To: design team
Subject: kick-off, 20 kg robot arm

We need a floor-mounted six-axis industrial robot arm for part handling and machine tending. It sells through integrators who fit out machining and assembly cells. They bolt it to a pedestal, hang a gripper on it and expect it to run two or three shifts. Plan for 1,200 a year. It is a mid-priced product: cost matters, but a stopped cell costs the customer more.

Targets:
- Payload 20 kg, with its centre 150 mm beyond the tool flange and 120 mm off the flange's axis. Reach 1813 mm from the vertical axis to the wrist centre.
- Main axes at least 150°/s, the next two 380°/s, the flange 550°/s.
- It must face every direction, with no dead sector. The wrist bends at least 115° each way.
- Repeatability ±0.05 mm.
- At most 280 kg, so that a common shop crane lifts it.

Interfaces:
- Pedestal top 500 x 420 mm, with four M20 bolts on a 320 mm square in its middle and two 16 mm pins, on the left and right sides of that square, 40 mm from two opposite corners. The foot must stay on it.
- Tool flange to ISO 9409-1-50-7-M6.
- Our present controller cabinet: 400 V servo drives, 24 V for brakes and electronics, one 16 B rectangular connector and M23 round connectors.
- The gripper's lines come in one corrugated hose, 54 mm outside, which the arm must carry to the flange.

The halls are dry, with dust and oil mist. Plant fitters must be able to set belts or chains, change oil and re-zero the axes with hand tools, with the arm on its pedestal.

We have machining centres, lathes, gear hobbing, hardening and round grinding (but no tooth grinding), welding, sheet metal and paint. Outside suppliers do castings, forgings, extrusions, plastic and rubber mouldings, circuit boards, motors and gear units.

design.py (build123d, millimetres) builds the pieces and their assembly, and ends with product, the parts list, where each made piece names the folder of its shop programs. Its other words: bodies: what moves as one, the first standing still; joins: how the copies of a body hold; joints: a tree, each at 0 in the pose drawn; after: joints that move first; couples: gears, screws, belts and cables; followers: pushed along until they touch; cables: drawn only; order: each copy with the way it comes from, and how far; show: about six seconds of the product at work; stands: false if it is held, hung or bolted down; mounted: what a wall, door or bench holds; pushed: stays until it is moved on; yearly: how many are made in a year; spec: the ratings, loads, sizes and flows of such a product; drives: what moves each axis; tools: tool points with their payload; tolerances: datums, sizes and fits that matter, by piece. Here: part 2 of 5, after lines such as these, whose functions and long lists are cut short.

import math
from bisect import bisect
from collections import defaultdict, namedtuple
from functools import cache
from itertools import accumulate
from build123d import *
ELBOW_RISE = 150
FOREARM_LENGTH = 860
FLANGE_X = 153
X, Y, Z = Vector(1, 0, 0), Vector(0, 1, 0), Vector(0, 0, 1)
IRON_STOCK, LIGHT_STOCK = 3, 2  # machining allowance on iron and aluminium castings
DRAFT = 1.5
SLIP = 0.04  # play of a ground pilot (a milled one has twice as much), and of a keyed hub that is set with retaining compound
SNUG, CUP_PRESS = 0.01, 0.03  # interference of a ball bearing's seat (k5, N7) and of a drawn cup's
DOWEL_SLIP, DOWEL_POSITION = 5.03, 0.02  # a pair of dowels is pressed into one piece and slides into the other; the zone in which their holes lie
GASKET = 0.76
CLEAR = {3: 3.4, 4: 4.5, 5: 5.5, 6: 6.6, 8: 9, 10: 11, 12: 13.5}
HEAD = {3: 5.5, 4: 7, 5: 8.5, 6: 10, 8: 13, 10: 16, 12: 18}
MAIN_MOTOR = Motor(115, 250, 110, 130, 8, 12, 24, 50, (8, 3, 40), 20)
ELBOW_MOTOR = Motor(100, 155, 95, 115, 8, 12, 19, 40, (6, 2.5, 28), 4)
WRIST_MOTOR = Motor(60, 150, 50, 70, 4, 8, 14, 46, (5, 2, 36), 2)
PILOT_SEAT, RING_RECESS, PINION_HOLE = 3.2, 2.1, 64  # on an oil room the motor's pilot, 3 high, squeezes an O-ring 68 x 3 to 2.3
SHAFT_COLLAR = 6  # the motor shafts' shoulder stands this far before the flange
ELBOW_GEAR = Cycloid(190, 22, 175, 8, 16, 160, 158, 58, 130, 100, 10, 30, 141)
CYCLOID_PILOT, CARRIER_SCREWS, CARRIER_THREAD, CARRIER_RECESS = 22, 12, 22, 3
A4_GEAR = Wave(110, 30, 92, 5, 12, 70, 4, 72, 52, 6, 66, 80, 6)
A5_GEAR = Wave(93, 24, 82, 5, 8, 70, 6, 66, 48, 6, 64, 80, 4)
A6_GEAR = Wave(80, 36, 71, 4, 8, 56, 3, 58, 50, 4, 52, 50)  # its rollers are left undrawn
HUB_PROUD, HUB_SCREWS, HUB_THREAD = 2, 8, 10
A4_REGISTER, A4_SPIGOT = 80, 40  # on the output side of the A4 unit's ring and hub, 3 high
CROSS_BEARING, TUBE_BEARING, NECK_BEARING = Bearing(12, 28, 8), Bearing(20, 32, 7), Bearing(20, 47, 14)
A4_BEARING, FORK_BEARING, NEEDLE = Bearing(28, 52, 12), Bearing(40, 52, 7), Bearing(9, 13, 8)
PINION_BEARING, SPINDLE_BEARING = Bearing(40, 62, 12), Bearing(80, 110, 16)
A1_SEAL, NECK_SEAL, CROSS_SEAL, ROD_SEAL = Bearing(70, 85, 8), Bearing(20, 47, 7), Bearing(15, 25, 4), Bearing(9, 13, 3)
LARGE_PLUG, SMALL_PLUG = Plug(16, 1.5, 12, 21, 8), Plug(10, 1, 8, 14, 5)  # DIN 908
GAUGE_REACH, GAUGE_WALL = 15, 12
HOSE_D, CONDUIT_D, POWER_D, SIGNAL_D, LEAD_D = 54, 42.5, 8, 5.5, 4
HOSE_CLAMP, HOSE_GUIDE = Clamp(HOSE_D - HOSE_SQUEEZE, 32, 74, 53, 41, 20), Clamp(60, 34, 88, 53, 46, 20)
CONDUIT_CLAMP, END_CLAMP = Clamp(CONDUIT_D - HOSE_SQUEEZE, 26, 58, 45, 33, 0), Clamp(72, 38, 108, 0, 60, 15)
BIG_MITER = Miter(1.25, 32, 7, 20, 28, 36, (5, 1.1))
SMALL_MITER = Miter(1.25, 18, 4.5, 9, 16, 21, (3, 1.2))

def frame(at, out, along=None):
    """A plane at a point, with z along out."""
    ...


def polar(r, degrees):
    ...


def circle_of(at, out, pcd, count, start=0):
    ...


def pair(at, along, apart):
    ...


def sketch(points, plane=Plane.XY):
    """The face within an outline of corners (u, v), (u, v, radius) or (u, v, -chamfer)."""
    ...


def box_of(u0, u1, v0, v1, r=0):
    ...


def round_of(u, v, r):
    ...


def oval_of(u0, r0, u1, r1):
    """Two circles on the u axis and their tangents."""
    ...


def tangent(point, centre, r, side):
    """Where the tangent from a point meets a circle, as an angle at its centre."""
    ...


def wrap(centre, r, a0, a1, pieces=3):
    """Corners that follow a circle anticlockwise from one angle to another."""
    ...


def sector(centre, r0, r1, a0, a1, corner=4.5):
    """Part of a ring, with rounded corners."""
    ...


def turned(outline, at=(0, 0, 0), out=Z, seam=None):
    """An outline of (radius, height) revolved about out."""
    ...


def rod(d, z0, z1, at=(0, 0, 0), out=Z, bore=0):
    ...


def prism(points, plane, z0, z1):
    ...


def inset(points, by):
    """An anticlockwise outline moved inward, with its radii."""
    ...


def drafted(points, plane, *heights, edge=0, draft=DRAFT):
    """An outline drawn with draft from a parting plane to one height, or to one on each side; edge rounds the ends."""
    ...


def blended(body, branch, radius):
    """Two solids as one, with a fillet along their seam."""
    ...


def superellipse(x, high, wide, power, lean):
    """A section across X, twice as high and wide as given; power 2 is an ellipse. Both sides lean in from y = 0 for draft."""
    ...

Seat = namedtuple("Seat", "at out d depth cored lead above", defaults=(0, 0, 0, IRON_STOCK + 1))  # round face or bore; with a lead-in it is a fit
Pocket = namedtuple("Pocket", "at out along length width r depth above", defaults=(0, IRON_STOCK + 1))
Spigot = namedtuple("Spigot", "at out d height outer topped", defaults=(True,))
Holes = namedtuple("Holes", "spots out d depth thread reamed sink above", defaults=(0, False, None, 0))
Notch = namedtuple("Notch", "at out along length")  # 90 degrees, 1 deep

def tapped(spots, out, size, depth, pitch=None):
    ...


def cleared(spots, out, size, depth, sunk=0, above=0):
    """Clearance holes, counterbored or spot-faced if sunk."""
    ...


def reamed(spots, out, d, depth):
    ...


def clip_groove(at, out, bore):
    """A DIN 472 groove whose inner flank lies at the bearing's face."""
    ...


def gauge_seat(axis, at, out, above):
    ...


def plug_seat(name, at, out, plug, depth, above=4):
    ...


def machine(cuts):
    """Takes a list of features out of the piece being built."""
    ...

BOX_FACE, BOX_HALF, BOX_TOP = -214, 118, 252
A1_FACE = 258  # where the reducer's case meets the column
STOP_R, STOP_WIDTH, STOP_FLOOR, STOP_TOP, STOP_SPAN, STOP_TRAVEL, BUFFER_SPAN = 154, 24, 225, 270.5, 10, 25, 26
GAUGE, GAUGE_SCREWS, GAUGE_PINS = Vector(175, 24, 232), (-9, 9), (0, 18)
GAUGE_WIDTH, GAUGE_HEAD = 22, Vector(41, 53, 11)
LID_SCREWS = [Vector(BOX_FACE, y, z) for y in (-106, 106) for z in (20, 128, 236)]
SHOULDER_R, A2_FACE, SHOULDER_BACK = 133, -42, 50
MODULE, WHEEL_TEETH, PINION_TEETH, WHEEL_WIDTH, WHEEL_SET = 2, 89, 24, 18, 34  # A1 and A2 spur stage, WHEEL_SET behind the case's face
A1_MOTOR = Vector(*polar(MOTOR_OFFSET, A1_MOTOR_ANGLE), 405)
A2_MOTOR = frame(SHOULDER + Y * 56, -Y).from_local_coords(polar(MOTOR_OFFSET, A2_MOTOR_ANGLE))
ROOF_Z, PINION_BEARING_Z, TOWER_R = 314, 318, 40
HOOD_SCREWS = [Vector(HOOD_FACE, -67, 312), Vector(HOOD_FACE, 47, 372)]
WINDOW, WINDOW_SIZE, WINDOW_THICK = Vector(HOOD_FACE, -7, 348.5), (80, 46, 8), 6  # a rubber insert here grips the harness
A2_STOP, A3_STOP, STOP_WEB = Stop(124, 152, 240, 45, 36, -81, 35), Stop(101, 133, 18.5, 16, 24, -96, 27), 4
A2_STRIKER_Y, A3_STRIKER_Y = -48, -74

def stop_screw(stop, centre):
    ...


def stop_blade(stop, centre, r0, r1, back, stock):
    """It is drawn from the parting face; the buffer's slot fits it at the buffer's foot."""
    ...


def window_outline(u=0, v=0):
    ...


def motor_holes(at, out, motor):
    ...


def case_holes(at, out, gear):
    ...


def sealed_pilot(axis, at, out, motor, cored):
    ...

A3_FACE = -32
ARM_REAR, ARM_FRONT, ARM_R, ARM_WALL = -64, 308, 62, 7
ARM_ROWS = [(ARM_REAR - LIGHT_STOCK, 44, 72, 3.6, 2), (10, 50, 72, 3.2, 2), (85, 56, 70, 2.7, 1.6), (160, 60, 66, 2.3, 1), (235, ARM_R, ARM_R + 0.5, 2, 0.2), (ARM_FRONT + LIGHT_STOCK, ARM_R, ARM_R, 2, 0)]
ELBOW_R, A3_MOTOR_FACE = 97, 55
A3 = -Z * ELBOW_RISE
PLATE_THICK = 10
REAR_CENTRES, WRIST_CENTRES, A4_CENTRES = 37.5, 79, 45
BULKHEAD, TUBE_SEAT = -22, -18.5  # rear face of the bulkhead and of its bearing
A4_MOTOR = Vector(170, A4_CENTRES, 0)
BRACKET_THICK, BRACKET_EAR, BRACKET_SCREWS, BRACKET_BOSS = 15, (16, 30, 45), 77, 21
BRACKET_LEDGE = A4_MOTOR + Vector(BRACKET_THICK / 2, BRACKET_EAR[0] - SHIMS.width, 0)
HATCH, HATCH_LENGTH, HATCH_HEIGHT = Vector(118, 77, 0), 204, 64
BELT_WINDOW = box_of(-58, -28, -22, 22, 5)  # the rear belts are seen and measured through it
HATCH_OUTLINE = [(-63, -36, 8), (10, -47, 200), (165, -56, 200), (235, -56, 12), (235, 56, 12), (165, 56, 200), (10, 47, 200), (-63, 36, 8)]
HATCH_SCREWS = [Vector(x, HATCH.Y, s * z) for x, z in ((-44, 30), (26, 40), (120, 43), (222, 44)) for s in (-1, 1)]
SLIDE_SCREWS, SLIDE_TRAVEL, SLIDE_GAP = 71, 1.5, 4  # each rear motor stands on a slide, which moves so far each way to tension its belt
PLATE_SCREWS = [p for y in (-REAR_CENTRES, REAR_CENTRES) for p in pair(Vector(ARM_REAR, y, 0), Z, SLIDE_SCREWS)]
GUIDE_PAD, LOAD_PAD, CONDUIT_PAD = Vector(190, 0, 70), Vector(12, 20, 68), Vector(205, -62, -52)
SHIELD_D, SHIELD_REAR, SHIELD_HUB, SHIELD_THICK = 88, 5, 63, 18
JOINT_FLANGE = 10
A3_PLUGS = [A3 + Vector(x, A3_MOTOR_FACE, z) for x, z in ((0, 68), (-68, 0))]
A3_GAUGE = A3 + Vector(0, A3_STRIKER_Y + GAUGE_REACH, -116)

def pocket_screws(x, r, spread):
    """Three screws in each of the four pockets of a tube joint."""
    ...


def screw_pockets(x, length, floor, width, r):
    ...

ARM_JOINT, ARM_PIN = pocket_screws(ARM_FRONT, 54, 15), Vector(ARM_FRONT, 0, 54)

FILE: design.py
ARM_CUTS = {
    "A3 face": Seat(A3 + Y * A3_FACE, -Y, 2 * ELBOW_R + 1, cored=155),
    "A3 pilot": Seat(A3 + Y * A3_FACE, -Y, ELBOW_GEAR.pilot, CYCLOID_PILOT + 2, 155, 1),
    "A3 case threads": tapped(case_holes(A3 + Y * A3_FACE, -Y, ELBOW_GEAR), -Y, ELBOW_GEAR.screw, 19),
    "A3 stop face": Seat(stop_screw(A3_STOP, A3), -Y, 48),
    "A3 stop thread": tapped([stop_screw(A3_STOP, A3)], -Y, 6, 13),
    **gauge_seat("A3", A3_GAUGE, Y, 1 - A3_GAUGE.Y),
    "Gauge relief": Pocket(A3_GAUGE + Vector(0, 3, -9), Y, X, 60, 30, 8, above=-2 - A3_GAUGE.Y),
    "A3 motor face": Seat(A3 + Y * A3_MOTOR_FACE, Y, 172, cored=PINION_HOLE),
    **sealed_pilot("A3", A3 + Y * A3_MOTOR_FACE, Y, ELBOW_MOTOR, PINION_HOLE),
    "A3 motor threads": tapped(motor_holes(A3 + Y * A3_MOTOR_FACE, Y, ELBOW_MOTOR), Y, ELBOW_MOTOR.screw, 15),
    "Oil plug threads": tapped(A3_PLUGS, Y, 16, 27),
    "Hatch face": Pocket(Vector(86, HATCH.Y, 0), Y, X, 312, 120, 8),
    "Hatch threads": tapped(HATCH_SCREWS, Y, 5, 11),
    "Bracket slot": Pocket(Vector(BRACKET_LEDGE.X, HATCH.Y, 0), Y, Z, 2 * BRACKET_EAR[2] + 10, BRACKET_THICK + 2 * SLIP, 4.8, HATCH.Y - BRACKET_LEDGE.Y, 1),
    "Bracket threads": tapped(pair(BRACKET_LEDGE, Z, BRACKET_SCREWS), Y, 5, 13),
    "Rear face": Pocket(X * ARM_REAR, -X, Y, 160, 100, 25),
    "Bulkhead face": Seat(X * BULKHEAD, -X, 42, cored=24),
    "Tube bearing seat": Seat(X * BULKHEAD, -X, TUBE_BEARING.od + SNUG, TUBE_SEAT - BULKHEAD + TUBE_BEARING.width + 1, 24, 0.5),
    "Tube passage": Seat(X * (TUBE_SEAT + TUBE_BEARING.width + 1), -X, 28, 6, 24, above=1),
    "Slide threads": tapped(PLATE_SCREWS, -X, 5, 12),
    "Front face": Seat(X * ARM_FRONT, X, 2 * ARM_R + 8, cored=76),
    "Shield seat": Seat(X * ARM_FRONT, X, SHIELD_D, SHIELD_REAR, 76, 0.5),
    "Joint holes": cleared(ARM_JOINT, X, 6, JOINT_FLANGE),
    "Joint pin hole": reamed([ARM_PIN], X, 5, 9),
    "Guide seat": Pocket(GUIDE_PAD, Z, Y, 120, 54, 8),
    "Guide threads": tapped(pair(GUIDE_PAD, Y, HOSE_GUIDE.screws), Z, 6, 15),
    "Load seat": Pocket(LOAD_PAD, Z, Y, 70, 54, 8),
    "Load threads": tapped(pair(LOAD_PAD, Y, 28), Z, 8, 12),
    "Conduit seat": Pocket(CONDUIT_PAD - Y * 4, -Z, X, 90, 38, 8),
    "Conduit threads": tapped(pair(CONDUIT_PAD, X, CONDUIT_CLAMP.screws), -Z, 6, 13),
    **screw_pockets(ARM_FRONT, 40, 46, 50, ARM_R),
}


def arm_loft(wall):
    return Solid.make_loft([superellipse(x, high - wall, wide - wall, power, lean) for x, high, wide, power, lean in ARM_ROWS])


@cache
def arm_skin():
    side, centre = Plane.XZ, (0, -ELBOW_RISE)
    nape, throat = (-40, -20), (88, -76)
    with BuildPart() as skin:
        outline = [*wrap(centre, ELBOW_R, tangent(nape, centre, ELBOW_R, 1), tangent(throat, centre, ELBOW_R, -1)), (*throat, 12), (236, -68, 20), (258, -20, 8), (*nape, 8)]
        add(blended(arm_loft(0), drafted(outline, side, -A3_FACE + LIGHT_STOCK, -A3_MOTOR_FACE + 4, edge=7), 6))
        add(turned([(0, 40), (85, 40), (84, A3_MOTOR_FACE + LIGHT_STOCK, 2), (0, A3_MOTOR_FACE + LIGHT_STOCK)], A3, Y))
        foot = -A3_STRIKER_Y - 3  # the striker passes over the stop's pedestal and the gauge's lug
        add(drafted(sector(centre, ELBOW_R + 2, A3_STOP.outer + 4, -2, 39), side, foot, -10, edge=2))
        add(drafted(sector(centre, ELBOW_R - 6, ELBOW_R + 12, -1, 38), side, 28, -8))
        add(stop_blade(A3_STOP, A3, A3_STOP.inner, A3_STOP.outer + 2, 0, LIGHT_STOCK))
        add(drafted(sector(centre, ELBOW_R + 3, ELBOW_R + 33, 261, 279), side, foot))
        add(drafted(sector(centre, ELBOW_R - 6, ELBOW_R + 12, 262, 278), side, 28))
        add(drafted(inset(HATCH_OUTLINE, -2.2), side, -HATCH.Y - LIGHT_STOCK))
        add(drafted(box_of(GUIDE_PAD.X - 20, GUIDE_PAD.X + 20, 20, GUIDE_PAD.Z + LIGHT_STOCK + 0.5, 4), side, 53, -53, edge=2))
        add(drafted(box_of(LOAD_PAD.X - 19, LOAD_PAD.X + 19, 30, LOAD_PAD.Z + LIGHT_STOCK + 0.5, 4), side, 6, -46, edge=2))
        add(drafted(box_of(CONDUIT_PAD.X - 39, CONDUIT_PAD.X + 39, CONDUIT_PAD.Z - LIGHT_STOCK - 1.5, CONDUIT_PAD.Z + 22, 6), side, 76, edge=2))
    return skin.part


@cache
def arm_rooms():
    """The shaft room with the belt room and hatch, and the A3 gear room."""
    with BuildPart() as shafts:
        add(arm_loft(ARM_WALL) & prism(box_of(-90, 90, -90, 90), Plane.YZ, BULKHEAD + 15, ARM_FRONT - 62))
        add(turned([(0, ARM_FRONT - 70), (53, ARM_FRONT - 70), (53, ARM_FRONT - 61.9), (38, ARM_FRONT - 52, 8), (38, ARM_FRONT + LIGHT_STOCK), (0, ARM_FRONT + LIGHT_STOCK)], out=X))
        add(prism(box_of(HATCH.X - HATCH_LENGTH / 2, HATCH.X + HATCH_LENGTH / 2, -HATCH_HEIGHT / 2, HATCH_HEIGHT / 2, 3), Plane.XZ, -HATCH.Y - LIGHT_STOCK, 0))
        add(rod(24, BULKHEAD - 3, 0, out=X))
        add(prism(box_of(-REAR_CENTRES - 24, REAR_CENTRES + 24, -24, 24, 23), Plane.YZ, ARM_REAR - LIGHT_STOCK, BULKHEAD - LIGHT_STOCK))
        add(prism(BELT_WINDOW, Plane.XZ, -HATCH.Y - LIGHT_STOCK, 0))
        for way in (1, -1):  # a boss stands behind each of the bracket's threads
            add(prism(box_of(BRACKET_LEDGE.X - 9, BRACKET_LEDGE.X + 9, *sorted((way * (HATCH_HEIGHT / 2 + 0.5), way * ARM_R)), 4), Plane.XZ, -BRACKET_LEDGE.Y, BRACKET_BOSS - BRACKET_LEDGE.Y), mode=Mode.SUBTRACT)
    with BuildPart() as gears:
        add(turned([(0, A3_FACE - LIGHT_STOCK), (77.5, A3_FACE - LIGHT_STOCK), (77.5, A3_FACE + 26, 3), (ELBOW_R - 9, A3_FACE + 34, 5), (ELBOW_R - 9, A3_MOTOR_FACE - 23, 8),
                    (48, A3_MOTOR_FACE - 23, 4), (PINION_HOLE / 2, A3_MOTOR_FACE - 10), (PINION_HOLE / 2, A3_MOTOR_FACE + LIGHT_STOCK), (0, A3_MOTOR_FACE + LIGHT_STOCK)], A3, Y))
    return shafts.part, gears.part


@cache
def make_arm_housing():
    with BuildPart() as arm:
        add(arm_skin())
        add(arm_rooms(), mode=Mode.SUBTRACT)
        machine(ARM_CUTS)
    return arm.part


# ---------------------------------------------------------------- A4 spindle, A4 housing and forearm, each about its rear face
A4_LENGTH = 116
A4_HUB_X = ARM_FRONT + A4_LENGTH
FOREARM_X = A4_HUB_X + A4_GEAR.length
NECK_X = -158  # the wrist body's flange, from the wrist centre
TUBE_LENGTH = FOREARM_LENGTH + NECK_X - FOREARM_X
FLARE_R, WAIST_R, NECK_PILOT = 56, 44, 70
# The spindle stands still and holds the reducer's hub. The housing turns round it with the forearm, on a bearing about 100 behind the reducer's own, and the two share the tilting moment
SPINDLE_LENGTH, SPINDLE_FLANGE, SPINDLE_SEAT, SPINDLE_WALL = A4_LENGTH - HUB_PROUD, 14, 18, 12
HOUSING_X, HOUSING_FLANGE = ARM_FRONT + GAUGE_REACH, 10
HOUSING_LENGTH = A4_HUB_X - HOUSING_X
A4_GAUGE = Y * 70.5

SPINDLE_CUTS = {
    "Rear face": Seat(Vector(), -X, 2 * A4_GAUGE.Y + 24, cored=60),
    "Shield seat": Seat(Vector(), -X, SHIELD_D, SHIELD_REAR, 60, 0.5),
    "Shield room": Seat(X * SHIELD_REAR, -X, SHIELD_HUB + 3, SHIELD_THICK - 2 * SHIELD_REAR + 2, 60, above=1),
    "Joint threads": tapped([p - X * ARM_FRONT for p in ARM_JOINT], -X, 6, 13),
    "Pin hole": reamed([ARM_PIN - X * ARM_FRONT], -X, 5, 9),
    "Gauge thread": tapped([A4_GAUGE], -X, 8, SPINDLE_FLANGE + LIGHT_STOCK + 4),
    "Screw seat": Seat(X * (SPINDLE_LENGTH - SPINDLE_WALL), -X, 64, cored=36, above=6),
    "Flange face": Spigot(X * SPINDLE_FLANGE, X, 86, SPINDLE_SEAT - SPINDLE_FLANGE, 2 * A4_GAUGE.Y + 26, False),
    "Bearing seat": Spigot(X * SPINDLE_SEAT, X, SPINDLE_BEARING.bore + SNUG, SPINDLE_BEARING.width + 1, 116, False),
    "Front face": Seat(X * SPINDLE_LENGTH, X, 80, cored=36),
    "Hub pilot": Seat(X * SPINDLE_LENGTH, X, A4_SPIGOT, SPINDLE_WALL + 0.5, 36, 0.5),
    "Hub holes": cleared(circle_of(X * SPINDLE_LENGTH, X, A4_GEAR.hub_pcd, HUB_SCREWS, 22.5), X, A4_GEAR.hub_screw, SPINDLE_WALL),
}
A4_HOUSING_CUTS = {
    "Rear face": Seat(Vector(), -X, 2 * A4_GAUGE.Y + 20, cored=106),
    "Bearing seat": Seat(Vector(), -X, SPINDLE_BEARING.od + SLIP, ARM_FRONT + SPINDLE_SEAT + SPINDLE_BEARING.width + 2 - HOUSING_X, 106, 0.5),
    "Zero notch": Notch(Y * 66, -X, Y, 26),
    "Screw seat": Seat(X * (HOUSING_LENGTH - HOUSING_FLANGE), -X, 102, cored=76, above=6),
    "Front face": Seat(X * HOUSING_LENGTH, X, 2 * ARM_R, cored=76),
    "Ring pilot": Seat(X * HOUSING_LENGTH, X, A4_REGISTER, HOUSING_FLANGE + 0.5, 76, 0.5),
    "Ring holes": cleared(case_holes(X * HOUSING_LENGTH, X, A4_GEAR), X, A4_GEAR.screw, HOUSING_FLANGE),
}
NECK_JOINT, NECK_PIN = pocket_screws(TUBE_LENGTH, 49, 14), Z * 49
FOREARM_CUTS = {
    "Rear face": Seat(Vector(), -X, 2 * ARM_R, cored=26),
    "Ring pilot": Seat(Vector(), -X, A4_GEAR.pilot, A4_GEAR.pilot_length, 26, 0.5),
    "Tube bearing seat": Seat(X * A4_GEAR.pilot_length, -X, TUBE_BEARING.od + SNUG, TUBE_BEARING.width + 1, 26, 0.5),
    "Ring threads": tapped(case_holes(Vector(), -X, A4_GEAR), -X, A4_GEAR.screw, 12),
    "Front face": Seat(X * TUBE_LENGTH, X, 2 * ARM_R, cored=66),
    "Wrist pilot": Seat(X * TUBE_LENGTH, X, NECK_PILOT, 5, 66, 0.5),
    "Joint holes": cleared(NECK_JOINT, X, 5, JOINT_FLANGE),
    "Joint pin hole": reamed([X * TUBE_LENGTH + NECK_PIN], X, 5, 9),
    **screw_pockets(TUBE_LENGTH, 32, 42, 44, FLARE_R),
}


@cache
def spindle_skin():
    face, seat, end = SPINDLE_FLANGE + LIGHT_STOCK, SPINDLE_SEAT + SPINDLE_BEARING.width + 1, SPINDLE_LENGTH + LIGHT_STOCK
    with BuildPart() as skin:
        add(turned([(0, -LIGHT_STOCK), (ARM_R, -LIGHT_STOCK), (ARM_R, face), (45, face), (45, SPINDLE_SEAT + 2), (42, SPINDLE_SEAT + 2), (42, seat - 2), (38.5, seat + 2),
                    (38.5, end - 26, 20), (35, end - 6, 20), (35, end), (0, end)], out=X))
        add(drafted(box_of(-LIGHT_STOCK, face, ARM_R - 12, A4_GAUGE.Y + 9, 2), Plane.XY, -9, 9, edge=1.5))
    return skin.part


@cache
def spindle_room():
    seat, end = SPINDLE_LENGTH - SPINDLE_WALL - LIGHT_STOCK, SPINDLE_LENGTH + LIGHT_STOCK
    return turned([(0, -LIGHT_STOCK), (31, -LIGHT_STOCK), (31, 12), (33, 14), (33, seat - 14), (32, seat - 3), (30, seat), (18, seat), (18, end), (0, end)], out=X)


@cache
def make_spindle():
    with BuildPart() as spindle:
        add(spindle_skin())
        add(spindle_room(), mode=Mode.SUBTRACT)
        machine(SPINDLE_CUTS)
    return spindle.part


@cache
def a4_housing_skin():
    end = HOUSING_LENGTH + LIGHT_STOCK
    with BuildPart() as skin:
        add(turned([(0, -LIGHT_STOCK), (ARM_R, -LIGHT_STOCK), (ARM_R, 30, 400), (A4_GEAR.od / 2 + 1, end), (0, end)], out=X))
        add(drafted(box_of(-LIGHT_STOCK, 12, ARM_R - 6, A4_GAUGE.Y + 6, 2), Plane.XY, -7, 7, edge=1.5))  # the lug with the zero notch
    return skin.part


@cache
def a4_housing_room():
    seat, end = HOUSING_LENGTH - HOUSING_FLANGE - LIGHT_STOCK, HOUSING_LENGTH + LIGHT_STOCK
    return turned([(0, -LIGHT_STOCK), (53, -LIGHT_STOCK), (53, 50), (51.2, seat - 3), (49, seat), (38, seat), (38, end), (0, end)], out=X)


@cache
def make_a4_housing():
    with BuildPart() as housing:
        add(a4_housing_skin())
        add(a4_housing_room(), mode=Mode.SUBTRACT)
        machine(A4_HOUSING_CUTS)
    return housing.part


@cache
def forearm_skin():
    end = TUBE_LENGTH + LIGHT_STOCK
    return turned([(0, -LIGHT_STOCK), (FLARE_R, -LIGHT_STOCK), (FLARE_R, 22, 150), (WAIST_R - 1.5, 172, 70), (FLARE_R, 232, 30), (FLARE_R, end), (0, end)], out=X)


@cache
def forearm_room():
    end = TUBE_LENGTH + LIGHT_STOCK
    return turned([(0, -LIGHT_STOCK), (13, -LIGHT_STOCK), (13, 17), (FLARE_R - 7, 17, 6), (WAIST_R - 7, 170, 70), (33, 215), (33, end), (0, end)], out=X)


@cache
def make_forearm():
    with BuildPart() as forearm:
        add(forearm_skin())
        add(forearm_room(), mode=Mode.SUBTRACT)
        machine(FOREARM_CUTS)
    return forearm.part


# ---------------------------------------------------------------- Wrist, about the wrist centre
BARREL_R, NECK_R, A5_FACE = 47, 32, 80
A5_OUT = A5_FACE + A5_GEAR.length + HUB_PROUD
CROSS_SEAT = 26  # the cross shafts' bearings begin this far from the gears' apex
CROSS_END = CROSS_SEAT + 2 * CROSS_BEARING.width
SEAL_GAP, SEAL_LEAD_IN = 0.5, 0.6  # a cross shaft's seal stands clear of the bearing's inner ring, and the shaft enters it over a rounded edge
JOURNAL, JOURNAL_END = 38, 46
FORK_INNER, FORK_OUTER = 36, 47
A6_FACE = FLANGE_X - 10 - HUB_PROUD - A6_GEAR.length
NOSE_R = 41
COVER_DEPTH, COVER_WALL = 33, 4
COVER_SCREWS = [Vector(33, -FORK_OUTER, z) for z in (-30, 30)]
# The wrist belt's idler runs on an eccentric stud, which is turned to tension it
IDLER_SCREW, IDLER_THROW, IDLER_COLLAR = Vector(55, -FORK_OUTER, -23.8), 2, 4
IDLER, IDLER_GAP = IDLER_SCREW - X * IDLER_THROW, 1.5
BRIDGE, BRIDGE_SIZE = Vector(71, A5_OUT, 0), (38, 70)  # the face that takes the torque of A5 into the fork
BRIDGE_SCREWS, BRIDGE_PINS = [p for row in pair(BRIDGE, X, 18) for p in pair(row, Z, 50)], pair(BRIDGE, Z, 22)
A5_NOTCH = Vector(49.5, 73, 0)
A5_GAUGE = A5_NOTCH + X * GAUGE_REACH
NECK_MOUTH = -BIG_MITER.back - NECK_BEARING.width - NECK_SEAL.width - 3
# Each set of bevel gears runs in an oil room of its own, between lip seals; a room is drained by turning its plug downward
# The fork's plug is sunk: beyond the range of A5, the fork's cone meets the wrist body's neck first
WRIST_PLUGS, FORK_PLUG = {"Filler": Vector(34, 0, 0), "Vent": Vector(46, 54, 0)}, Vector(88, 0, -34)
FORK_ARM_THICK, CAP_R, CAP_HEIGHT = 14, 43, 16


def cross_seat(at, face):
    """The bore for a cross shaft's two bearings, from the side of the belt."""
    return {
        "Cross bearing seat": Seat(at - Y * face, -Y, CROSS_BEARING.od - SNUG, face - CROSS_SEAT, 0, 0.5),
        "Cross seal seat": Seat(at - Y * CROSS_SEAT, -Y, CROSS_SEAL.od, 16, 0, 0.3),
        "Cross circlip groove": clip_groove(at - Y * CROSS_END, -Y, CROSS_BEARING.od),
    }


WRIST_CUTS = {
    "Flange and pilot": Spigot(X * NECK_X, -X, NECK_PILOT - 2 * SLIP, 4, 2 * FLARE_R + 20),
    "Joint threads": tapped([Vector(NECK_X, p.Y, p.Z) for p in NECK_JOINT], -X, 5, 12),
    "Joint pin hole": reamed([X * NECK_X + NECK_PIN], -X, 5, 9),
    "Neck mouth": Seat(X * NECK_MOUTH, -X, 50, cored=42),
    "Neck bearing seat": Seat(X * NECK_MOUTH, -X, NECK_BEARING.od - SNUG, -BIG_MITER.back - NECK_MOUTH, 42, above=1),
    "Neck passage": Seat(X * -BIG_MITER.back, -X, 43.5, 20, 42, above=1),  # machined past the tips of the bevel gear
    "Neck circlip groove": clip_groove(X * (-BIG_MITER.back - NECK_BEARING.width), -X, NECK_BEARING.od),
    "A5 face": Seat(Y * A5_FACE, Y, 2 * BARREL_R + 8, cored=62),
    "A5 pilot": Seat(Y * A5_FACE, Y, A5_GEAR.pilot, A5_GEAR.pilot_length + 1, 62, 0.5),
    "A5 ring threads": tapped(case_holes(Y * A5_FACE, Y, A5_GEAR), Y, A5_GEAR.screw, 13),
    "Journal": Spigot(Y * -JOURNAL, -Y, FORK_BEARING.bore + SNUG, JOURNAL_END - JOURNAL, 76),
    "Journal shoulder": Spigot(Y * (1 - FORK_INNER), -Y, 43.5, JOURNAL - FORK_INNER + 1, 76, False),
    **cross_seat(Vector(), JOURNAL_END),
    "Zero face": Pocket(A5_NOTCH, X, Y, 20, 20, 8),
    "Zero notch": Notch(A5_NOTCH, X, Y, 20),
    **{title: cut for name, spot in WRIST_PLUGS.items() for title, cut in plug_seat(name, spot, X, SMALL_PLUG, 11, 6).items()},
}
FORK_CUTS = {
    "A6 face": Seat(X * A6_FACE, X, 2 * NOSE_R + 1, cored=52, above=24),
    "A6 pilot": Seat(X * A6_FACE, X, A6_GEAR.pilot, A6_GEAR.pilot_length + 1, 52, 0.5),
    "A6 ring threads": tapped(case_holes(X * A6_FACE, X, A6_GEAR), X, A6_GEAR.screw, 10),
    "Cover face": Pocket(Vector(WRIST_CENTRES / 2, -FORK_OUTER, 0), -Y, X, WRIST_CENTRES + 2 * BARREL_R + 10, 2 * BARREL_R + 10, 25),
    "Fork bearing seat": Seat(Y * -FORK_OUTER, -Y, FORK_BEARING.od - SNUG, FORK_OUTER - JOURNAL, 0, 0.5),
    "Journal passage": Seat(Y * -JOURNAL, -Y, 47, 5, above=1),
    **cross_seat(X * WRIST_CENTRES, FORK_OUTER),
    "Cover threads": tapped(COVER_SCREWS, -Y, 4, 13),
    "Idler thread": tapped([IDLER_SCREW], -Y, 5, 12),
    **plug_seat("Filler", FORK_PLUG, -Z, SMALL_PLUG, 11, 9),
    **gauge_seat("A5", A5_GAUGE, X, 28),
    "A6 setting hole": reamed([Vector(BRIDGE.X + BRIDGE_SIZE[0] / 2, 92, 0)], X, 6, 10),  # A6 is set with a template from here to the flange's pin hole
    "Bridge face": Pocket(BRIDGE, Y, Z, BRIDGE_SIZE[1] + 8, BRIDGE_SIZE[0] + 8, 8),
    "Bridge threads": tapped(BRIDGE_SCREWS, Y, 8, 19),
    "Bridge pin holes": reamed(BRIDGE_PINS, Y, 5, 9),
}
FORK_ARM_TOP = Y * (A5_OUT + FORK_ARM_THICK)
FORK_ARM_CUTS = {
    "Inner face": Pocket(Vector(30, A5_OUT, 0), -Y, X, 176, 2 * BARREL_R + 10, 25),
    "Hub pilot": Seat(Y * A5_OUT, -Y, 24, 4, 0, 0.5),
    "Pin holes": reamed(BRIDGE_PINS, -Y, DOWEL_SLIP, 8),
    "Cap face": Seat(FORK_ARM_TOP, Y, 2 * CAP_R + 1),
    "Hub holes": cleared(circle_of(FORK_ARM_TOP, Y, A5_GEAR.hub_pcd, HUB_SCREWS, 22.5), Y, A5_GEAR.hub_screw, FORK_ARM_THICK),
    "Bridge holes": cleared([p + Y * FORK_ARM_THICK for p in BRIDGE_SCREWS], Y, 8, FORK_ARM_THICK, 5, above=3),
    "Cap thread": tapped([FORK_ARM_TOP], Y, 5, 12),
}


@cache
def wrist_skin():
    rear = NECK_X - 4 - LIGHT_STOCK
    with BuildPart() as skin:
        neck = turned([(0, rear), (NECK_PILOT / 2 + LIGHT_STOCK, rear), (NECK_PILOT / 2 + LIGHT_STOCK, NECK_X - LIGHT_STOCK), (FLARE_R, NECK_X - LIGHT_STOCK), (FLARE_R, NECK_X + 22, 8),
                       (NECK_R + 1, -104, 30), (NECK_R - 1, 0), (0, 0)], out=X, seam=Y)
        barrel = turned([(0, -JOURNAL_END - LIGHT_STOCK), (24, -JOURNAL_END - LIGHT_STOCK), (24, 1 - FORK_INNER - 1), (NECK_R + 3, 1 - FORK_INNER + 1, 3), (NECK_R + 3, 22, 14), (BARREL_R + 0.5, 46, 10),
                         (BARREL_R + 0.5, A5_FACE + LIGHT_STOCK), (0, A5_FACE + LIGHT_STOCK)], out=Y)
        add(blended(neck, barrel, 6))
        ridge = turned([(0, NECK_X + 20), (FLARE_R - 0.5, NECK_X + 20), (FLARE_R - 0.5, NECK_X + 40, 20), (NECK_R - 2, -76), (0, -76)], out=X, seam=Y + Z)
        add(ridge & prism([(-9, 0), (-5, -60), (5, -60), (9, 0), (5, 60), (-5, 60)], Plane.YZ, NECK_X, 0))  # four ribs along the cone
        add(ridge & prism([(-60, -5), (0, -9), (60, -5), (60, 5), (0, 9), (-60, 5)], Plane.YZ, NECK_X, 0))
        ridge = turned([(0, -22), (NECK_R + 2, -22), (BARREL_R, 22, 14), (BARREL_R, 46), (0, 46)], out=Y)
        add(ridge & prism([(-8, 0), (-5, -60), (5, -60), (8, 0), (5, 60), (-5, 60)], Plane.XZ, -50, 30))  # and two along the barrel
        add(drafted(box_of(BARREL_R - 4, A5_NOTCH.X + LIGHT_STOCK, A5_NOTCH.Y - 7, A5_NOTCH.Y + 6, 1.5), Plane.XY, -6, 6))
        add(drafted(box_of(BARREL_R - 12, BARREL_R + 1, WRIST_PLUGS["Vent"].Y - 9, WRIST_PLUGS["Vent"].Y + 9, 3), Plane.XY, -9, 9, edge=2))
    return skin.part


@cache
def wrist_room():
    rear, mouth = NECK_X - 4 - LIGHT_STOCK, NECK_MOUTH - LIGHT_STOCK
    with BuildPart() as room:
        add(turned([(0, rear), (29, rear), (29, NECK_X + 14, 3), (38, NECK_X + 20, 4), (38, NECK_X + 28, 8), (26, -106, 20), (25, mouth), (21, mouth), (21, 0), (0, 0)], out=X, seam=Y))
        add(turned([(0, -21), (26, -21, 6), (26, 26, 10), (38, 50, 6), (38, 59, 3), (31, 64, 3), (31, A5_FACE + LIGHT_STOCK), (0, A5_FACE + LIGHT_STOCK)], out=Y))
    return room.part


@cache
def make_wrist_body():
    with BuildPart() as body:
        add(wrist_skin())
        add(wrist_room(), mode=Mode.SUBTRACT)
        machine(WRIST_CUTS)
    return body.part


def post_section(y, x0, x1, half):
    """Across the fork's post, with draft from z = 0."""
    lean = half * math.tan(math.radians(DRAFT))
    return sketch([(x0, 0), (x0 + lean, -half, 9), (x1 - lean, -half, 9), (x1, 0), (x1 - lean, half, 9), (x0 + lean, half, 9)], Plane.XZ.offset(-y)).outer_wire()


@cache
def fork_skin():
    cheek = FORK_OUTER + LIGHT_STOCK
    with BuildPart() as skin:
        nose = turned([(0, 55), (16, 56, 12), (NOSE_R, 88, 14), (NOSE_R, A6_FACE + LIGHT_STOCK), (0, A6_FACE + LIGHT_STOCK)], out=X, seam=Y)
        rear, front, half = BRIDGE.X - BRIDGE_SIZE[0] / 2, BRIDGE.X + BRIDGE_SIZE[0] / 2, BRIDGE_SIZE[1] / 2
        add(nose)
        add(Solid.make_loft([post_section(0, rear + 6, front + 10, 18), post_section(60, rear, front, half), post_section(A5_OUT + LIGHT_STOCK, rear, front, half)], ruled=True))
        add(turned([(0, -42), (21, -42), (21, 0), (0, 0)], X * WRIST_CENTRES, Y))
        add(prism(oval_of(0, BARREL_R, WRIST_CENTRES, BARREL_R), Plane.XZ, 30, 60)
            & prism([(-FORK_INNER, 0), (-FORK_INNER - 1.3, 50), (-cheek + 0.3, 50), (-cheek - 1, 0), (-cheek + 0.3, -50), (-FORK_INNER - 1.3, -50)], Plane.YZ, -60, 140))
    return skin.part


@cache
def fork_room():
    with BuildPart() as room:
        add(turned([(0, 62), (14, 62, 9), (26, 84, 10), (26, A6_FACE + LIGHT_STOCK), (0, A6_FACE + LIGHT_STOCK)], out=X, seam=Y))
        add(rod(34, -30, -SMALL_MITER.back, X * WRIST_CENTRES, Y), mode=Mode.SUBTRACT)  # boss for the cross shaft's seal
    return room.part


@cache
def make_fork():
    with BuildPart() as fork:
        add(fork_skin())
        add(fork_room(), mode=Mode.SUBTRACT)
        machine(FORK_CUTS)
    return fork.part


@cache
def fork_arm_skin():
    r, end, half = BARREL_R + 0.5, BRIDGE.X + BRIDGE_SIZE[0] / 2 + 2, BRIDGE_SIZE[1] / 2 + 1
    outline = [(end, -half, 10), (end, half, 10), *wrap((0, 0), r, tangent((end, half), (0, 0), r, 1), tangent((end, -half), (0, 0), r, -1))]
    return drafted(outline, frame(Y * (A5_OUT - LIGHT_STOCK), Y), FORK_ARM_THICK + 2 * LIGHT_STOCK - 0.5, edge=2.5, draft=2)


@cache
def make_fork_arm():
    with BuildPart() as arm:
        add(fork_arm_skin())
        machine(FORK_ARM_CUTS)
    return arm.part


# The covers are drawn about their joint faces, with z outward.
BELT_COVER_CUTS = {
    "Joint face": Pocket(X * WRIST_CENTRES / 2, -Z, X, WRIST_CENTRES + 2 * BARREL_R + 10, 2 * BARREL_R + 10, 25),
    "Screw holes": cleared([Vector(p.X, p.Z, COVER_DEPTH) for p in COVER_SCREWS], Z, 4, COVER_DEPTH, 9)._replace(sink=(10, 9)),
    "Idler relief": Seat(Vector(IDLER_SCREW.X, IDLER_SCREW.Z, 0), -Z, CROSS_BEARING.od + 2 * (IDLER_THROW + IDLER_GAP), 14, 30),  # in the screw boss beside the idler
}
CAP_CUTS = {"Joint face": Seat(Vector(), -Z, 2 * CAP_R + 8), "Screw hole": cleared([Z * CAP_HEIGHT], Z, 5, CAP_HEIGHT, 6)}


@cache
def belt_cover_skin():
    return drafted(oval_of(0, BARREL_R, WRIST_CENTRES, BARREL_R), Plane.XY.offset(-LIGHT_STOCK), COVER_DEPTH + LIGHT_STOCK, edge=11, draft=3)


@cache
def belt_cover_room():
    with BuildPart() as room:
        add(drafted(oval_of(0, BARREL_R - COVER_WALL, WRIST_CENTRES, BARREL_R - COVER_WALL), Plane.XY.offset(-LIGHT_STOCK), COVER_DEPTH + LIGHT_STOCK - COVER_WALL, edge=11 - COVER_WALL, draft=3))
        for p in COVER_SCREWS:
            add(turned([(0, -LIGHT_STOCK), (5.8, -LIGHT_STOCK), (7.5, COVER_DEPTH), (0, COVER_DEPTH)], (p.X, p.Z, 0)), mode=Mode.SUBTRACT)
    return room.part


@cache
def make_belt_cover():
    with BuildPart() as cover:
        add(belt_cover_skin())
        add(belt_cover_room(), mode=Mode.SUBTRACT)
        machine(BELT_COVER_CUTS)
    return cover.part


@cache
def cap_skin():
    return turned([(0, -LIGHT_STOCK), (CAP_R, -LIGHT_STOCK), (CAP_R - 0.8, CAP_HEIGHT - 4, 8), (12, CAP_HEIGHT, 30), (0, CAP_HEIGHT)])


@cache
def cap_room():
    return turned([(7, -LIGHT_STOCK), (CAP_R - COVER_WALL, -LIGHT_STOCK), (CAP_R - COVER_WALL - 0.7, CAP_HEIGHT - 7, 4), (8, CAP_HEIGHT - COVER_WALL, 2)])


@cache
def make_bend_cap():
    with BuildPart() as cap:
        add(cap_skin())
        add(cap_room(), mode=Mode.SUBTRACT)
        machine(CAP_CUTS)
    return cap.part


# ---------------------------------------------------------------- Connector lid, cable hood and flat pieces
LID_DEPTH, LID_WALL, LID_HALF = 30.7, 4, 123  # the lid is drawn about the middle of its joint face: x across, y up, z outward
LID_MIDDLE = Vector(BOX_FACE - GASKET, 0, 128)
LID_HOLES = [Vector(-p.Y, p.Z - LID_MIDDLE.Z, LID_DEPTH) for p in LID_SCREWS]
POWER_PORT, ROUND_PORTS = Vector(56, -22, LID_DEPTH), [Vector(x, y, LID_DEPTH) for x, y in ((22, 88), (62, 72), (22, 52))]
POWER_SCREWS = [POWER_PORT + Vector(x, y, 0) for x in (-16, 16) for y in (-51.5, 51.5)]  # 16 B bulkhead housing: holes on 32 x 103, cut-out 35 x 82
BOARD, BOARD_SIZE, BOARD_THICK = Vector(-47, 0, 16), (90, 170), 1.6
BOARD_SOCKETS, SOCKET_TOP = [(30, 26 * k - 65) for k in range(6)] + [(-26, -64)], BOARD_THICK + 7
BOARD_HOLES = [(x, y) for x in (-40, 40) for y in (-80, 80)]
LID_CUTS = {
    "Joint face": Pocket(Vector(), -Z, X, 2 * BOX_HALF + 20, 2 * LID_HALF + 20, 25),
    **{f"Board post {k + 1}": Seat(BOARD + Vector(x, y, 0), -Z, 16) for k, (x, y) in enumerate(BOARD_HOLES)},
    "Board threads": tapped([BOARD + Vector(x, y, 0) for x, y in BOARD_HOLES], -Z, 3, 8),
    "Connector face": Pocket(Vector(44, 12, LID_DEPTH), Z, X, 92, 204, 8),
    "Power cut-out": Pocket(POWER_PORT, Z, X, 35, 82, 4, 12, 1),
    "Power threads": tapped(POWER_SCREWS, Z, 4, 10),
    "Socket threads": tapped(ROUND_PORTS, Z, 25, 12),
    "Screw holes": cleared(LID_HOLES, Z, 6, LID_DEPTH, 7),
}

@cache
def lid_skin():
    with BuildPart() as skin:
        add(drafted(box_of(-BOX_HALF - 1, BOX_HALF + 1, -LID_HALF, LID_HALF, 9), Plane.XY.offset(-LIGHT_STOCK), LID_DEPTH + LIGHT_STOCK - 1, edge=3, draft=2))
        add(drafted(box_of(4, 84, -84, 108, 8), Plane.XY.offset(LID_DEPTH - 3), 4.5, draft=5))
    return skin.part


@cache
def lid_room():
    floor = LID_DEPTH - 1 - LID_WALL
    with BuildPart() as room:
        add(drafted(box_of(LID_WALL - BOX_HALF + 1, BOX_HALF - LID_WALL - 1, LID_WALL + 2 - LID_HALF, LID_HALF - LID_WALL - 2, 6), Plane.XY.offset(-LIGHT_STOCK), floor + LIGHT_STOCK, edge=3, draft=2))
        for p in LID_HOLES:
            spans = [sorted((v - math.copysign(9.5, v), v + math.copysign(25, v))) if v else (-9.5, 9.5) for v in (p.X, p.Y)]
            add(drafted(box_of(*spans[0], *spans[1], 8), Plane.XY.offset(floor + 1), -floor - 1 - LIGHT_STOCK, draft=2), mode=Mode.SUBTRACT)
        for x, y in BOARD_HOLES:
            add(turned([(0, -1.5), (3.5, -1.5), (4.5, 11), (0, 11)], BOARD + Vector(x, y, 0)), mode=Mode.SUBTRACT)
        add(drafted(box_of(4, 84, -84, 108, 8), Plane.XY.offset(floor + 1), -4, draft=15), mode=Mode.SUBTRACT)
    return room.part


@cache
def make_lid():
    with BuildPart() as lid:
        add(lid_skin())
        add(lid_room(), mode=Mode.SUBTRACT)
        machine(LID_CUTS)
    return lid.part


HOOD_DEPTH, HOOD_WALL, HOOD_EAR = 92, 4, 8  # the hood is drawn in the column's axes, about its joint face
HOOD_OUTLINE = box_of(-58, 38, 299.5, 388, 10)
HOSE_PORT, CONDUIT_PORT, CABLE_PORT = Vector(-67, -56.3, 328), Vector(-24, -56.3, 362), Vector(-52, 35, 345)
HOSE_THREAD, CONDUIT_HOLE, CABLE_SLOT, GROMMET_FLOOR, FITTING_FLOOR = 32, 36, (48, 20, 8), 3, 9
PORT_CABLES = [(11 * k - 16.5, d) for k, d in enumerate((POWER_D, SIGNAL_D) * 2)]
HOOD_CUTS = {
    "Joint face": Pocket(Vector(0, -10, 344), X, Y, 150, 110, 25),
    "Screw holes": cleared([Vector(0, p.Y, p.Z) for p in HOOD_SCREWS], X, 5, HOOD_EAR + 1),
    "Hose seat": Seat(HOSE_PORT, -Y, 44),
    "Conduit seat": Seat(CONDUIT_PORT, -Y, CONDUIT_D + 6),
    "Hose thread": tapped([HOSE_PORT], -Y, HOSE_THREAD, 14),
    "Conduit port": Seat(CONDUIT_PORT, -Y, CONDUIT_HOLE, 6, above=1),
    "Cable port": Pocket(CABLE_PORT, Y, Z, *CABLE_SLOT, 9),
}


@cache
def hood_skin():
    face = Plane.YZ.offset(LIGHT_STOCK)
    with BuildPart() as skin:
        add(drafted(HOOD_OUTLINE, face, -HOOD_DEPTH - LIGHT_STOCK, edge=6, draft=1))
        for p in HOOD_SCREWS:
            inward = math.copysign(14, p.Y)
            add(drafted(box_of(*sorted((p.Y - inward, p.Y + inward / 2)), p.Z - 7, p.Z + 7, 4), face, -HOOD_EAR - LIGHT_STOCK, draft=3))
    return skin.part


@cache
def hood_room():
    with BuildPart() as room:
        add(drafted(inset(HOOD_OUTLINE, HOOD_WALL), Plane.YZ.offset(LIGHT_STOCK), HOOD_WALL - HOOD_DEPTH - LIGHT_STOCK, edge=3, draft=1))
        add(drafted(box_of(HOSE_PORT.Y - 12, HOSE_PORT.Y + 11, HOSE_PORT.Z - 36, HOSE_PORT.Z + 21, 4), Plane.YZ.offset(-HOOD_DEPTH), HOOD_DEPTH + HOSE_PORT.X + 20, edge=2), mode=Mode.SUBTRACT)
        add(drafted(box_of(HOSE_PORT.Y - 12, HOSE_PORT.Y + 11, HOSE_PORT.Z - 36, HOSE_PORT.Z - 2, 4), Plane.YZ.offset(-HOOD_DEPTH), HOOD_DEPTH + LIGHT_STOCK, draft=1), mode=Mode.SUBTRACT)  # a rib feeds the boss
    return room.part


@cache
def make_hood():
    with BuildPart() as hood:
        add(hood_skin())
        add(hood_room(), mode=Mode.SUBTRACT)
        machine(HOOD_CUTS)
    return hood.part


def flat(outline, thick, holes=(), windows=()):
    """A piece cut from sheet: holes (x, y, diameter) and windows of corners."""
    with BuildPart() as piece:
        extrude(sketch(outline), thick, dir=Z)
        add([rod(d, -1, thick + 1, (x, y, 0)) for x, y, d in holes] + [prism(w, Plane.XY, -1, thick + 1) for w in windows], mode=Mode.SUBTRACT)
    return piece.part


def harness_lane(k):
    """Where the k-th of the twelve cables lies in the harness."""
    return Vector(*polar(15, 30 * k + 15))


def window_hole(k):
    """And where it passes the column's window, in two rows of six."""
    return 12 * (min(k % 6, 5 - k % 6) + 0.5) * (1 if k < 6 else -1), math.copysign(9, harness_lane(k).X)


def ring_with_eyes(outline, spots, reach):
    """The window of a flat gasket, which steps round the screws on its left and right side."""
    (u0, v0, _), _, (u1, v1, _), _ = outline
    ears = lambda u, way: [c for v in sorted({v for _, v in spots if v0 + 2 * reach < v < v1 - 2 * reach}, reverse=way < 0)
                           for c in ((u, v - way * reach, 2), (u - way * 2 * reach, v - way * reach, 4), (u - way * 2 * reach, v + way * reach, 4), (u, v + way * reach, 2))]
    d, e = 2 * reach, 2.4 * reach
    return [(u1 - d, v0, 2), (u1 - d, v0 + e, 4), (u1, v0 + e, 2), *ears(u1, 1), (u1, v1 - e, 2), (u1 - d, v1 - e, 4), (u1 - d, v1, 2),
            (u0 + d, v1, 2), (u0 + d, v1 - e, 4), (u0, v1 - e, 2), *ears(u0, -1), (u0, v0 + e, 2), (u0 + d, v0 + e, 4), (u0 + d, v0, 2)]


LID_GASKET = dict(outline=box_of(-BOX_HALF, BOX_HALF, 1 - LID_HALF, LID_HALF - 1, 9), thick=GASKET, holes=[(p.X, p.Y, CLEAR[6]) for p in LID_HOLES],
                  windows=[ring_with_eyes(box_of(7 - BOX_HALF, BOX_HALF - 7, 8 - LID_HALF, LID_HALF - 8), [(p.X, p.Y) for p in LID_HOLES], 7)])
HATCH_THICK = 6.35
PLUG_SLOT = box_of(A4_MOTOR.X - WRIST_MOTOR.length + 4, A4_MOTOR.X - WRIST_MOTOR.length + 40, -25, 25, 4)
HATCH_COVER = dict(outline=HATCH_OUTLINE, thick=HATCH_THICK, holes=[(p.X, p.Z, CLEAR[5]) for p in HATCH_SCREWS], windows=[PLUG_SLOT])
SOCKET_NECKS = [box_of(x - 18, x, y - 6, y + 6, 1) for x in [A4_MOTOR.X - WRIST_MOTOR.length + 26] for y in (-12.5, 12.5)]
SOCKET_SEAL = dict(outline=inset(PLUG_SLOT, -0.6), thick=6, windows=[inset(neck, 0.4) for neck in SOCKET_NECKS])  # closes the slot round the A4 motor's sockets
WINDOW_INSERT = dict(outline=inset(window_outline(), -0.5), thick=WINDOW_THICK,
                     holes=[(0, 0, LEAD_D - 0.5), *((*window_hole(k), (SIGNAL_D if k % 2 else POWER_D) - 0.5) for k in range(12))])  # the slits to its holes are left off
PULLEY_FLANGE_D, PULLEY_FLANGE, PULLEY_FACE, PULLEY_HUB = 36.3, 1.5, 11, 6
PULLEY_DISC = dict(outline=round_of(0, 0, PULLEY_FLANGE_D / 2), thick=1.52, holes=[(0, 0, CLEAR[3])])


def make_lid_gasket():
    return flat(**LID_GASKET)


def make_hatch_cover():
    return flat(**HATCH_COVER)


def make_socket_seal():
    return flat(**SOCKET_SEAL)


def make_window_insert():
    return flat(**WINDOW_INSERT)


def make_pulley_disc():
    return flat(**PULLEY_DISC)


def make_board():
    return flat(box_of(-BOARD_SIZE[0] / 2, BOARD_SIZE[0] / 2, -BOARD_SIZE[1] / 2, BOARD_SIZE[1] / 2), BOARD_THICK, [(x, y, 3.2) for x, y in BOARD_HOLES])


# ---------------------------------------------------------------- Pieces milled from plate; each lies on z = 0
def milled(outline, thick, cuts):
    with BuildPart() as piece:
        extrude(sketch(outline), thick, dir=Z)
        machine(cuts)
    return piece.part


SLIDE_EDGE = SLIDE_GAP / 2 - REAR_CENTRES  # a slide is drawn about its motor's axis, with x outward
SLIDE_OUTLINE = [(SLIDE_EDGE, -44.5, 1), (17.5, -42.5, 26), (34.5, -30, 22), (34.5, 30, 22), (17.5, 42.5, 26), (SLIDE_EDGE, 44.5, 1)]
SLIDE_CUTS = {
    "Motor pilot": Seat(Z * PLATE_THICK, Z, WRIST_MOTOR.pilot, PLATE_THICK + 0.5, 0, 0.5, 0),
    "Motor threads": tapped(motor_holes(Z * PLATE_THICK, Z, WRIST_MOTOR), Z, 4, PLATE_THICK + 2),
    **{f"Slot {k + 1}": Pocket(p, Z, X, CLEAR[5] + 2 * SLIDE_TRAVEL, CLEAR[5], 2.4, PLATE_THICK + 0.5, 0) for k, p in enumerate(pair(Z * PLATE_THICK, Y, SLIDE_SCREWS))},
}
BRACKET_OUTLINE = [(-31, -30, 4), (BRACKET_EAR[0], -30, 3.2), (BRACKET_EAR[0], -BRACKET_EAR[2]), (BRACKET_EAR[1], -BRACKET_EAR[2], 1),
                   (BRACKET_EAR[1], BRACKET_EAR[2], 1), (BRACKET_EAR[0], BRACKET_EAR[2]), (BRACKET_EAR[0], 30, 3.2), (-31, 30, 4)]
BRACKET_CUTS = {
    "Motor pilot": Seat(Z * BRACKET_THICK, Z, WRIST_MOTOR.pilot, BRACKET_THICK + 0.5, 0, 0.5, 0),
    "Motor threads": tapped(motor_holes(Z * BRACKET_THICK, Z, WRIST_MOTOR), Z, 4, 11),
    "Screw holes": cleared(pair(Vector(BRACKET_EAR[1], 0, BRACKET_THICK / 2), Y, BRACKET_SCREWS), X, 5, BRACKET_EAR[1] - BRACKET_EAR[0], 5.5),
}
GAUGE_OUTLINE = [(0, -16), (14, -16, 3), (GAUGE_HEAD.X, 30, 10), (GAUGE_HEAD.X, GAUGE_HEAD.Y + 10, 3), (GAUGE_HEAD.X - GAUGE_WALL, GAUGE_HEAD.Y + 10, 2), (GAUGE_HEAD.X - GAUGE_WALL, 39, 5), (0, 24)]
GAUGE_CUTS = {
    "Screw holes": Holes([Vector(GAUGE_HEAD.X, y, GAUGE_HEAD.Z) for y in GAUGE_SCREWS], X, CLEAR[6], GAUGE_HEAD.X + 1, sink=(HEAD[6] + 1, GAUGE_HEAD.X - 10)),
    "Gauge thread": tapped([GAUGE_HEAD], X, 8, GAUGE_WALL + 2.5),
    "Pin holes": reamed([Vector(0, y, GAUGE_HEAD.Z) for y in GAUGE_PINS], -X, DOWEL_SLIP, 8),
}
SLIDER_OUTLINE = sector((STOP_R, 0), STOP_R - STOP_WIDTH / 2, STOP_R + STOP_WIDTH / 2, 180 - STOP_SPAN, 180 + STOP_SPAN, 4)


def make_motor_slide():
    return milled(SLIDE_OUTLINE, PLATE_THICK, SLIDE_CUTS)


def make_motor_bracket():
    return milled(BRACKET_OUTLINE, BRACKET_THICK, BRACKET_CUTS)


def make_gauge_bracket():
    return milled(GAUGE_OUTLINE, GAUGE_WIDTH, GAUGE_CUTS)


def make_stop_slider():
    return milled(SLIDER_OUTLINE, STOP_TOP - STOP_FLOOR, {})


# The collar is drawn about the flange's face, with y toward the rod.
FLANGE_D, FLANGE_THICK, FLANGE_PCD, FLANGE_BORE = 63, 10, 50, 31.5  # ISO 9409-1-50-7-M6
COLLAR_R, COLLAR_RING, COLLAR_BOSS, ROD_FOOT, SLIT = 42, 11, 24, 68, 3.2
ROD_D, ROD_LENGTH, ROD_STUD = 25.4, 219, 20
COLLAR_OUTLINE = [*wrap((0, 0), COLLAR_R, tangent((-13, 43), (0, 0), COLLAR_R, 1), tangent((47, -11), (0, 0), COLLAR_R, -1)), (47, -11, 3), (47, 11, 3),
                  *wrap((0, 0), COLLAR_R, tangent((47, 11), (0, 0), COLLAR_R, 1), tangent((13, 43), (0, 0), COLLAR_R, -1), 1), (13, 43, 6), (13, ROD_FOOT), (-13, ROD_FOOT), (-13, 43, 6)]
COLLAR_CUTS = {
    "Relief": Seat(Z * COLLAR_RING, Z, 2 * COLLAR_R + 2, above=COLLAR_BOSS),
    "Lug relief": Pocket(Vector(40, 0, COLLAR_RING), Z, X, 30, 56, 8, above=COLLAR_BOSS),
    **{f"Boss side {k + 1}": Pocket(Vector(s * 25, 52, COLLAR_RING), Z, X, 24, 48, 8, above=COLLAR_BOSS) for k, s in enumerate((-1, 1))},
    "Bore": Seat(Z * COLLAR_RING, Z, FLANGE_D, COLLAR_RING + 0.5, 0, 0.5),
    "Rod thread": tapped([Vector(0, ROD_FOOT, COLLAR_BOSS / 2)], Y, 12, ROD_STUD + 3),
    "Screw seat": Holes([Vector(41.5, -26, COLLAR_RING / 2)], -Y, CLEAR[4], 25, sink=(HEAD[4] + 1, 18)),
    "Screw thread": tapped([Vector(41.5, SLIT / 2, COLLAR_RING / 2)], -Y, 4, 8),
    "Slit": Pocket(Vector(39, 0, COLLAR_RING), Z, X, 22, SLIT, 1.6, COLLAR_RING + 0.5),
}
# The end holder is drawn about the rod's axis, with x toward the hose and y up.
HOLDER_REACH, HOLDER_Z = 72, 220
HOLDER_OUTLINE = [(-34, -26, 3), (20, -26, 8), (HOLDER_REACH - 14, -61, 4), (HOLDER_REACH, -61), (HOLDER_REACH, 61), (HOLDER_REACH - 14, 61, 4), (20, 22, 8), (-34, 22, 3)]
HOLDER_CUTS = {
    "Outlet seat": Seat(Vector(HOLDER_REACH + 0.5, 0, END_CLAMP.width), Z, END_CLAMP.bore, END_CLAMP.width + 0.2, above=0.5),
    "Rod bore": Seat(Vector(0, 22, END_CLAMP.width / 2), Y, ROD_D + 0.1, 49, 0, 0.5),
    "Cap threads": tapped(pair(Vector(HOLDER_REACH, 0, END_CLAMP.width / 2), Y, END_CLAMP.screws), X, 6, 12),
    "Tie hole": Holes([Vector(31, -19, END_CLAMP.width)], Z, 8, END_CLAMP.width + 0.5),
    **{f"Slot {2 * j + k + 1}": Pocket(p, Y * s, X, 32, 9.6, 4.8, 24, 1) for j, s in enumerate((1, -1)) for k, p in enumerate(pair(Vector(40, 61 * s, END_CLAMP.width / 2), Z, 16))},
    "Screw holes": Holes([Vector(-24, y, END_CLAMP.width) for y in (-14, 10)], Z, CLEAR[6], END_CLAMP.width / 2, sink=(HEAD[6] + 1, 7)),
    "Screw threads": tapped([Vector(-24, y, END_CLAMP.width / 2) for y in (-14, 10)], Z, 6, 15)._replace(depth=17),  # blind
}
HOLDER_SLIT = 2


def make_collar():
    return milled(COLLAR_OUTLINE, COLLAR_BOSS, COLLAR_CUTS)


def make_end_holder():
    with BuildPart() as holder:
        add(milled(HOLDER_OUTLINE, END_CLAMP.width, HOLDER_CUTS))
        add(prism(box_of(-35, 0, -30, 30), Plane.XY, (END_CLAMP.width - HOLDER_SLIT) / 2, (END_CLAMP.width + HOLDER_SLIT) / 2), mode=Mode.SUBTRACT)
    return holder.part


# ---------------------------------------------------------------- Turned pieces, as (radius, height)
BACKLASH = 0.2  # the shop can't grind teeth: the spur gears' flanks stay as they are hardened, with room to grow in the quench
WHEEL_BORE, WHEEL_PCD = 86, 104
WHEEL_TURNING = [(WHEEL_BORE / 2, 0, -0.5), (MODULE * (WHEEL_TEETH / 2 + 1), 0, -0.5), (MODULE * (WHEEL_TEETH / 2 + 1), WHEEL_WIDTH, -0.5), (WHEEL_BORE / 2, WHEEL_WIDTH, -0.5)]
WHEEL_CUTS = {"Screw holes": cleared(circle_of(Z * WHEEL_WIDTH, Z, WHEEL_PCD, 6), Z, 6, WHEEL_WIDTH, 6.5)}
PINION_FACE, PINION_SEAT = WHEEL_WIDTH + 4, MAIN_MOTOR.shaft_length - SHAFT_COLLAR + 1
A1_PINION = A1_MOTOR.Z - SHAFT_COLLAR - A1_FACE - WHEEL_SET + 2
A2_PINION = A2_MOTOR.Y - SHAFT_COLLAR - A2_FACE - WHEEL_SET + 2
PINION_JOURNAL = A1_MOTOR.Z - SHAFT_COLLAR - PINION_BEARING_Z  # the long A1 pinion has a bearing of its own beside the teeth, whose shoulder lies here
ROD_SHAFT, TUBE_D, TUBE_BORE, A4_SHAFT_D, A4_SHAFT_BORE = 9, 20, 15.875, 28, 22.2
SMALL_KEY, LOW_KEY = (3, 1.2), (5, 1.1)  # DIN 6885: width, height above the shaft
KEY_HEIGHT, KEY_LENGTH = 3, 10
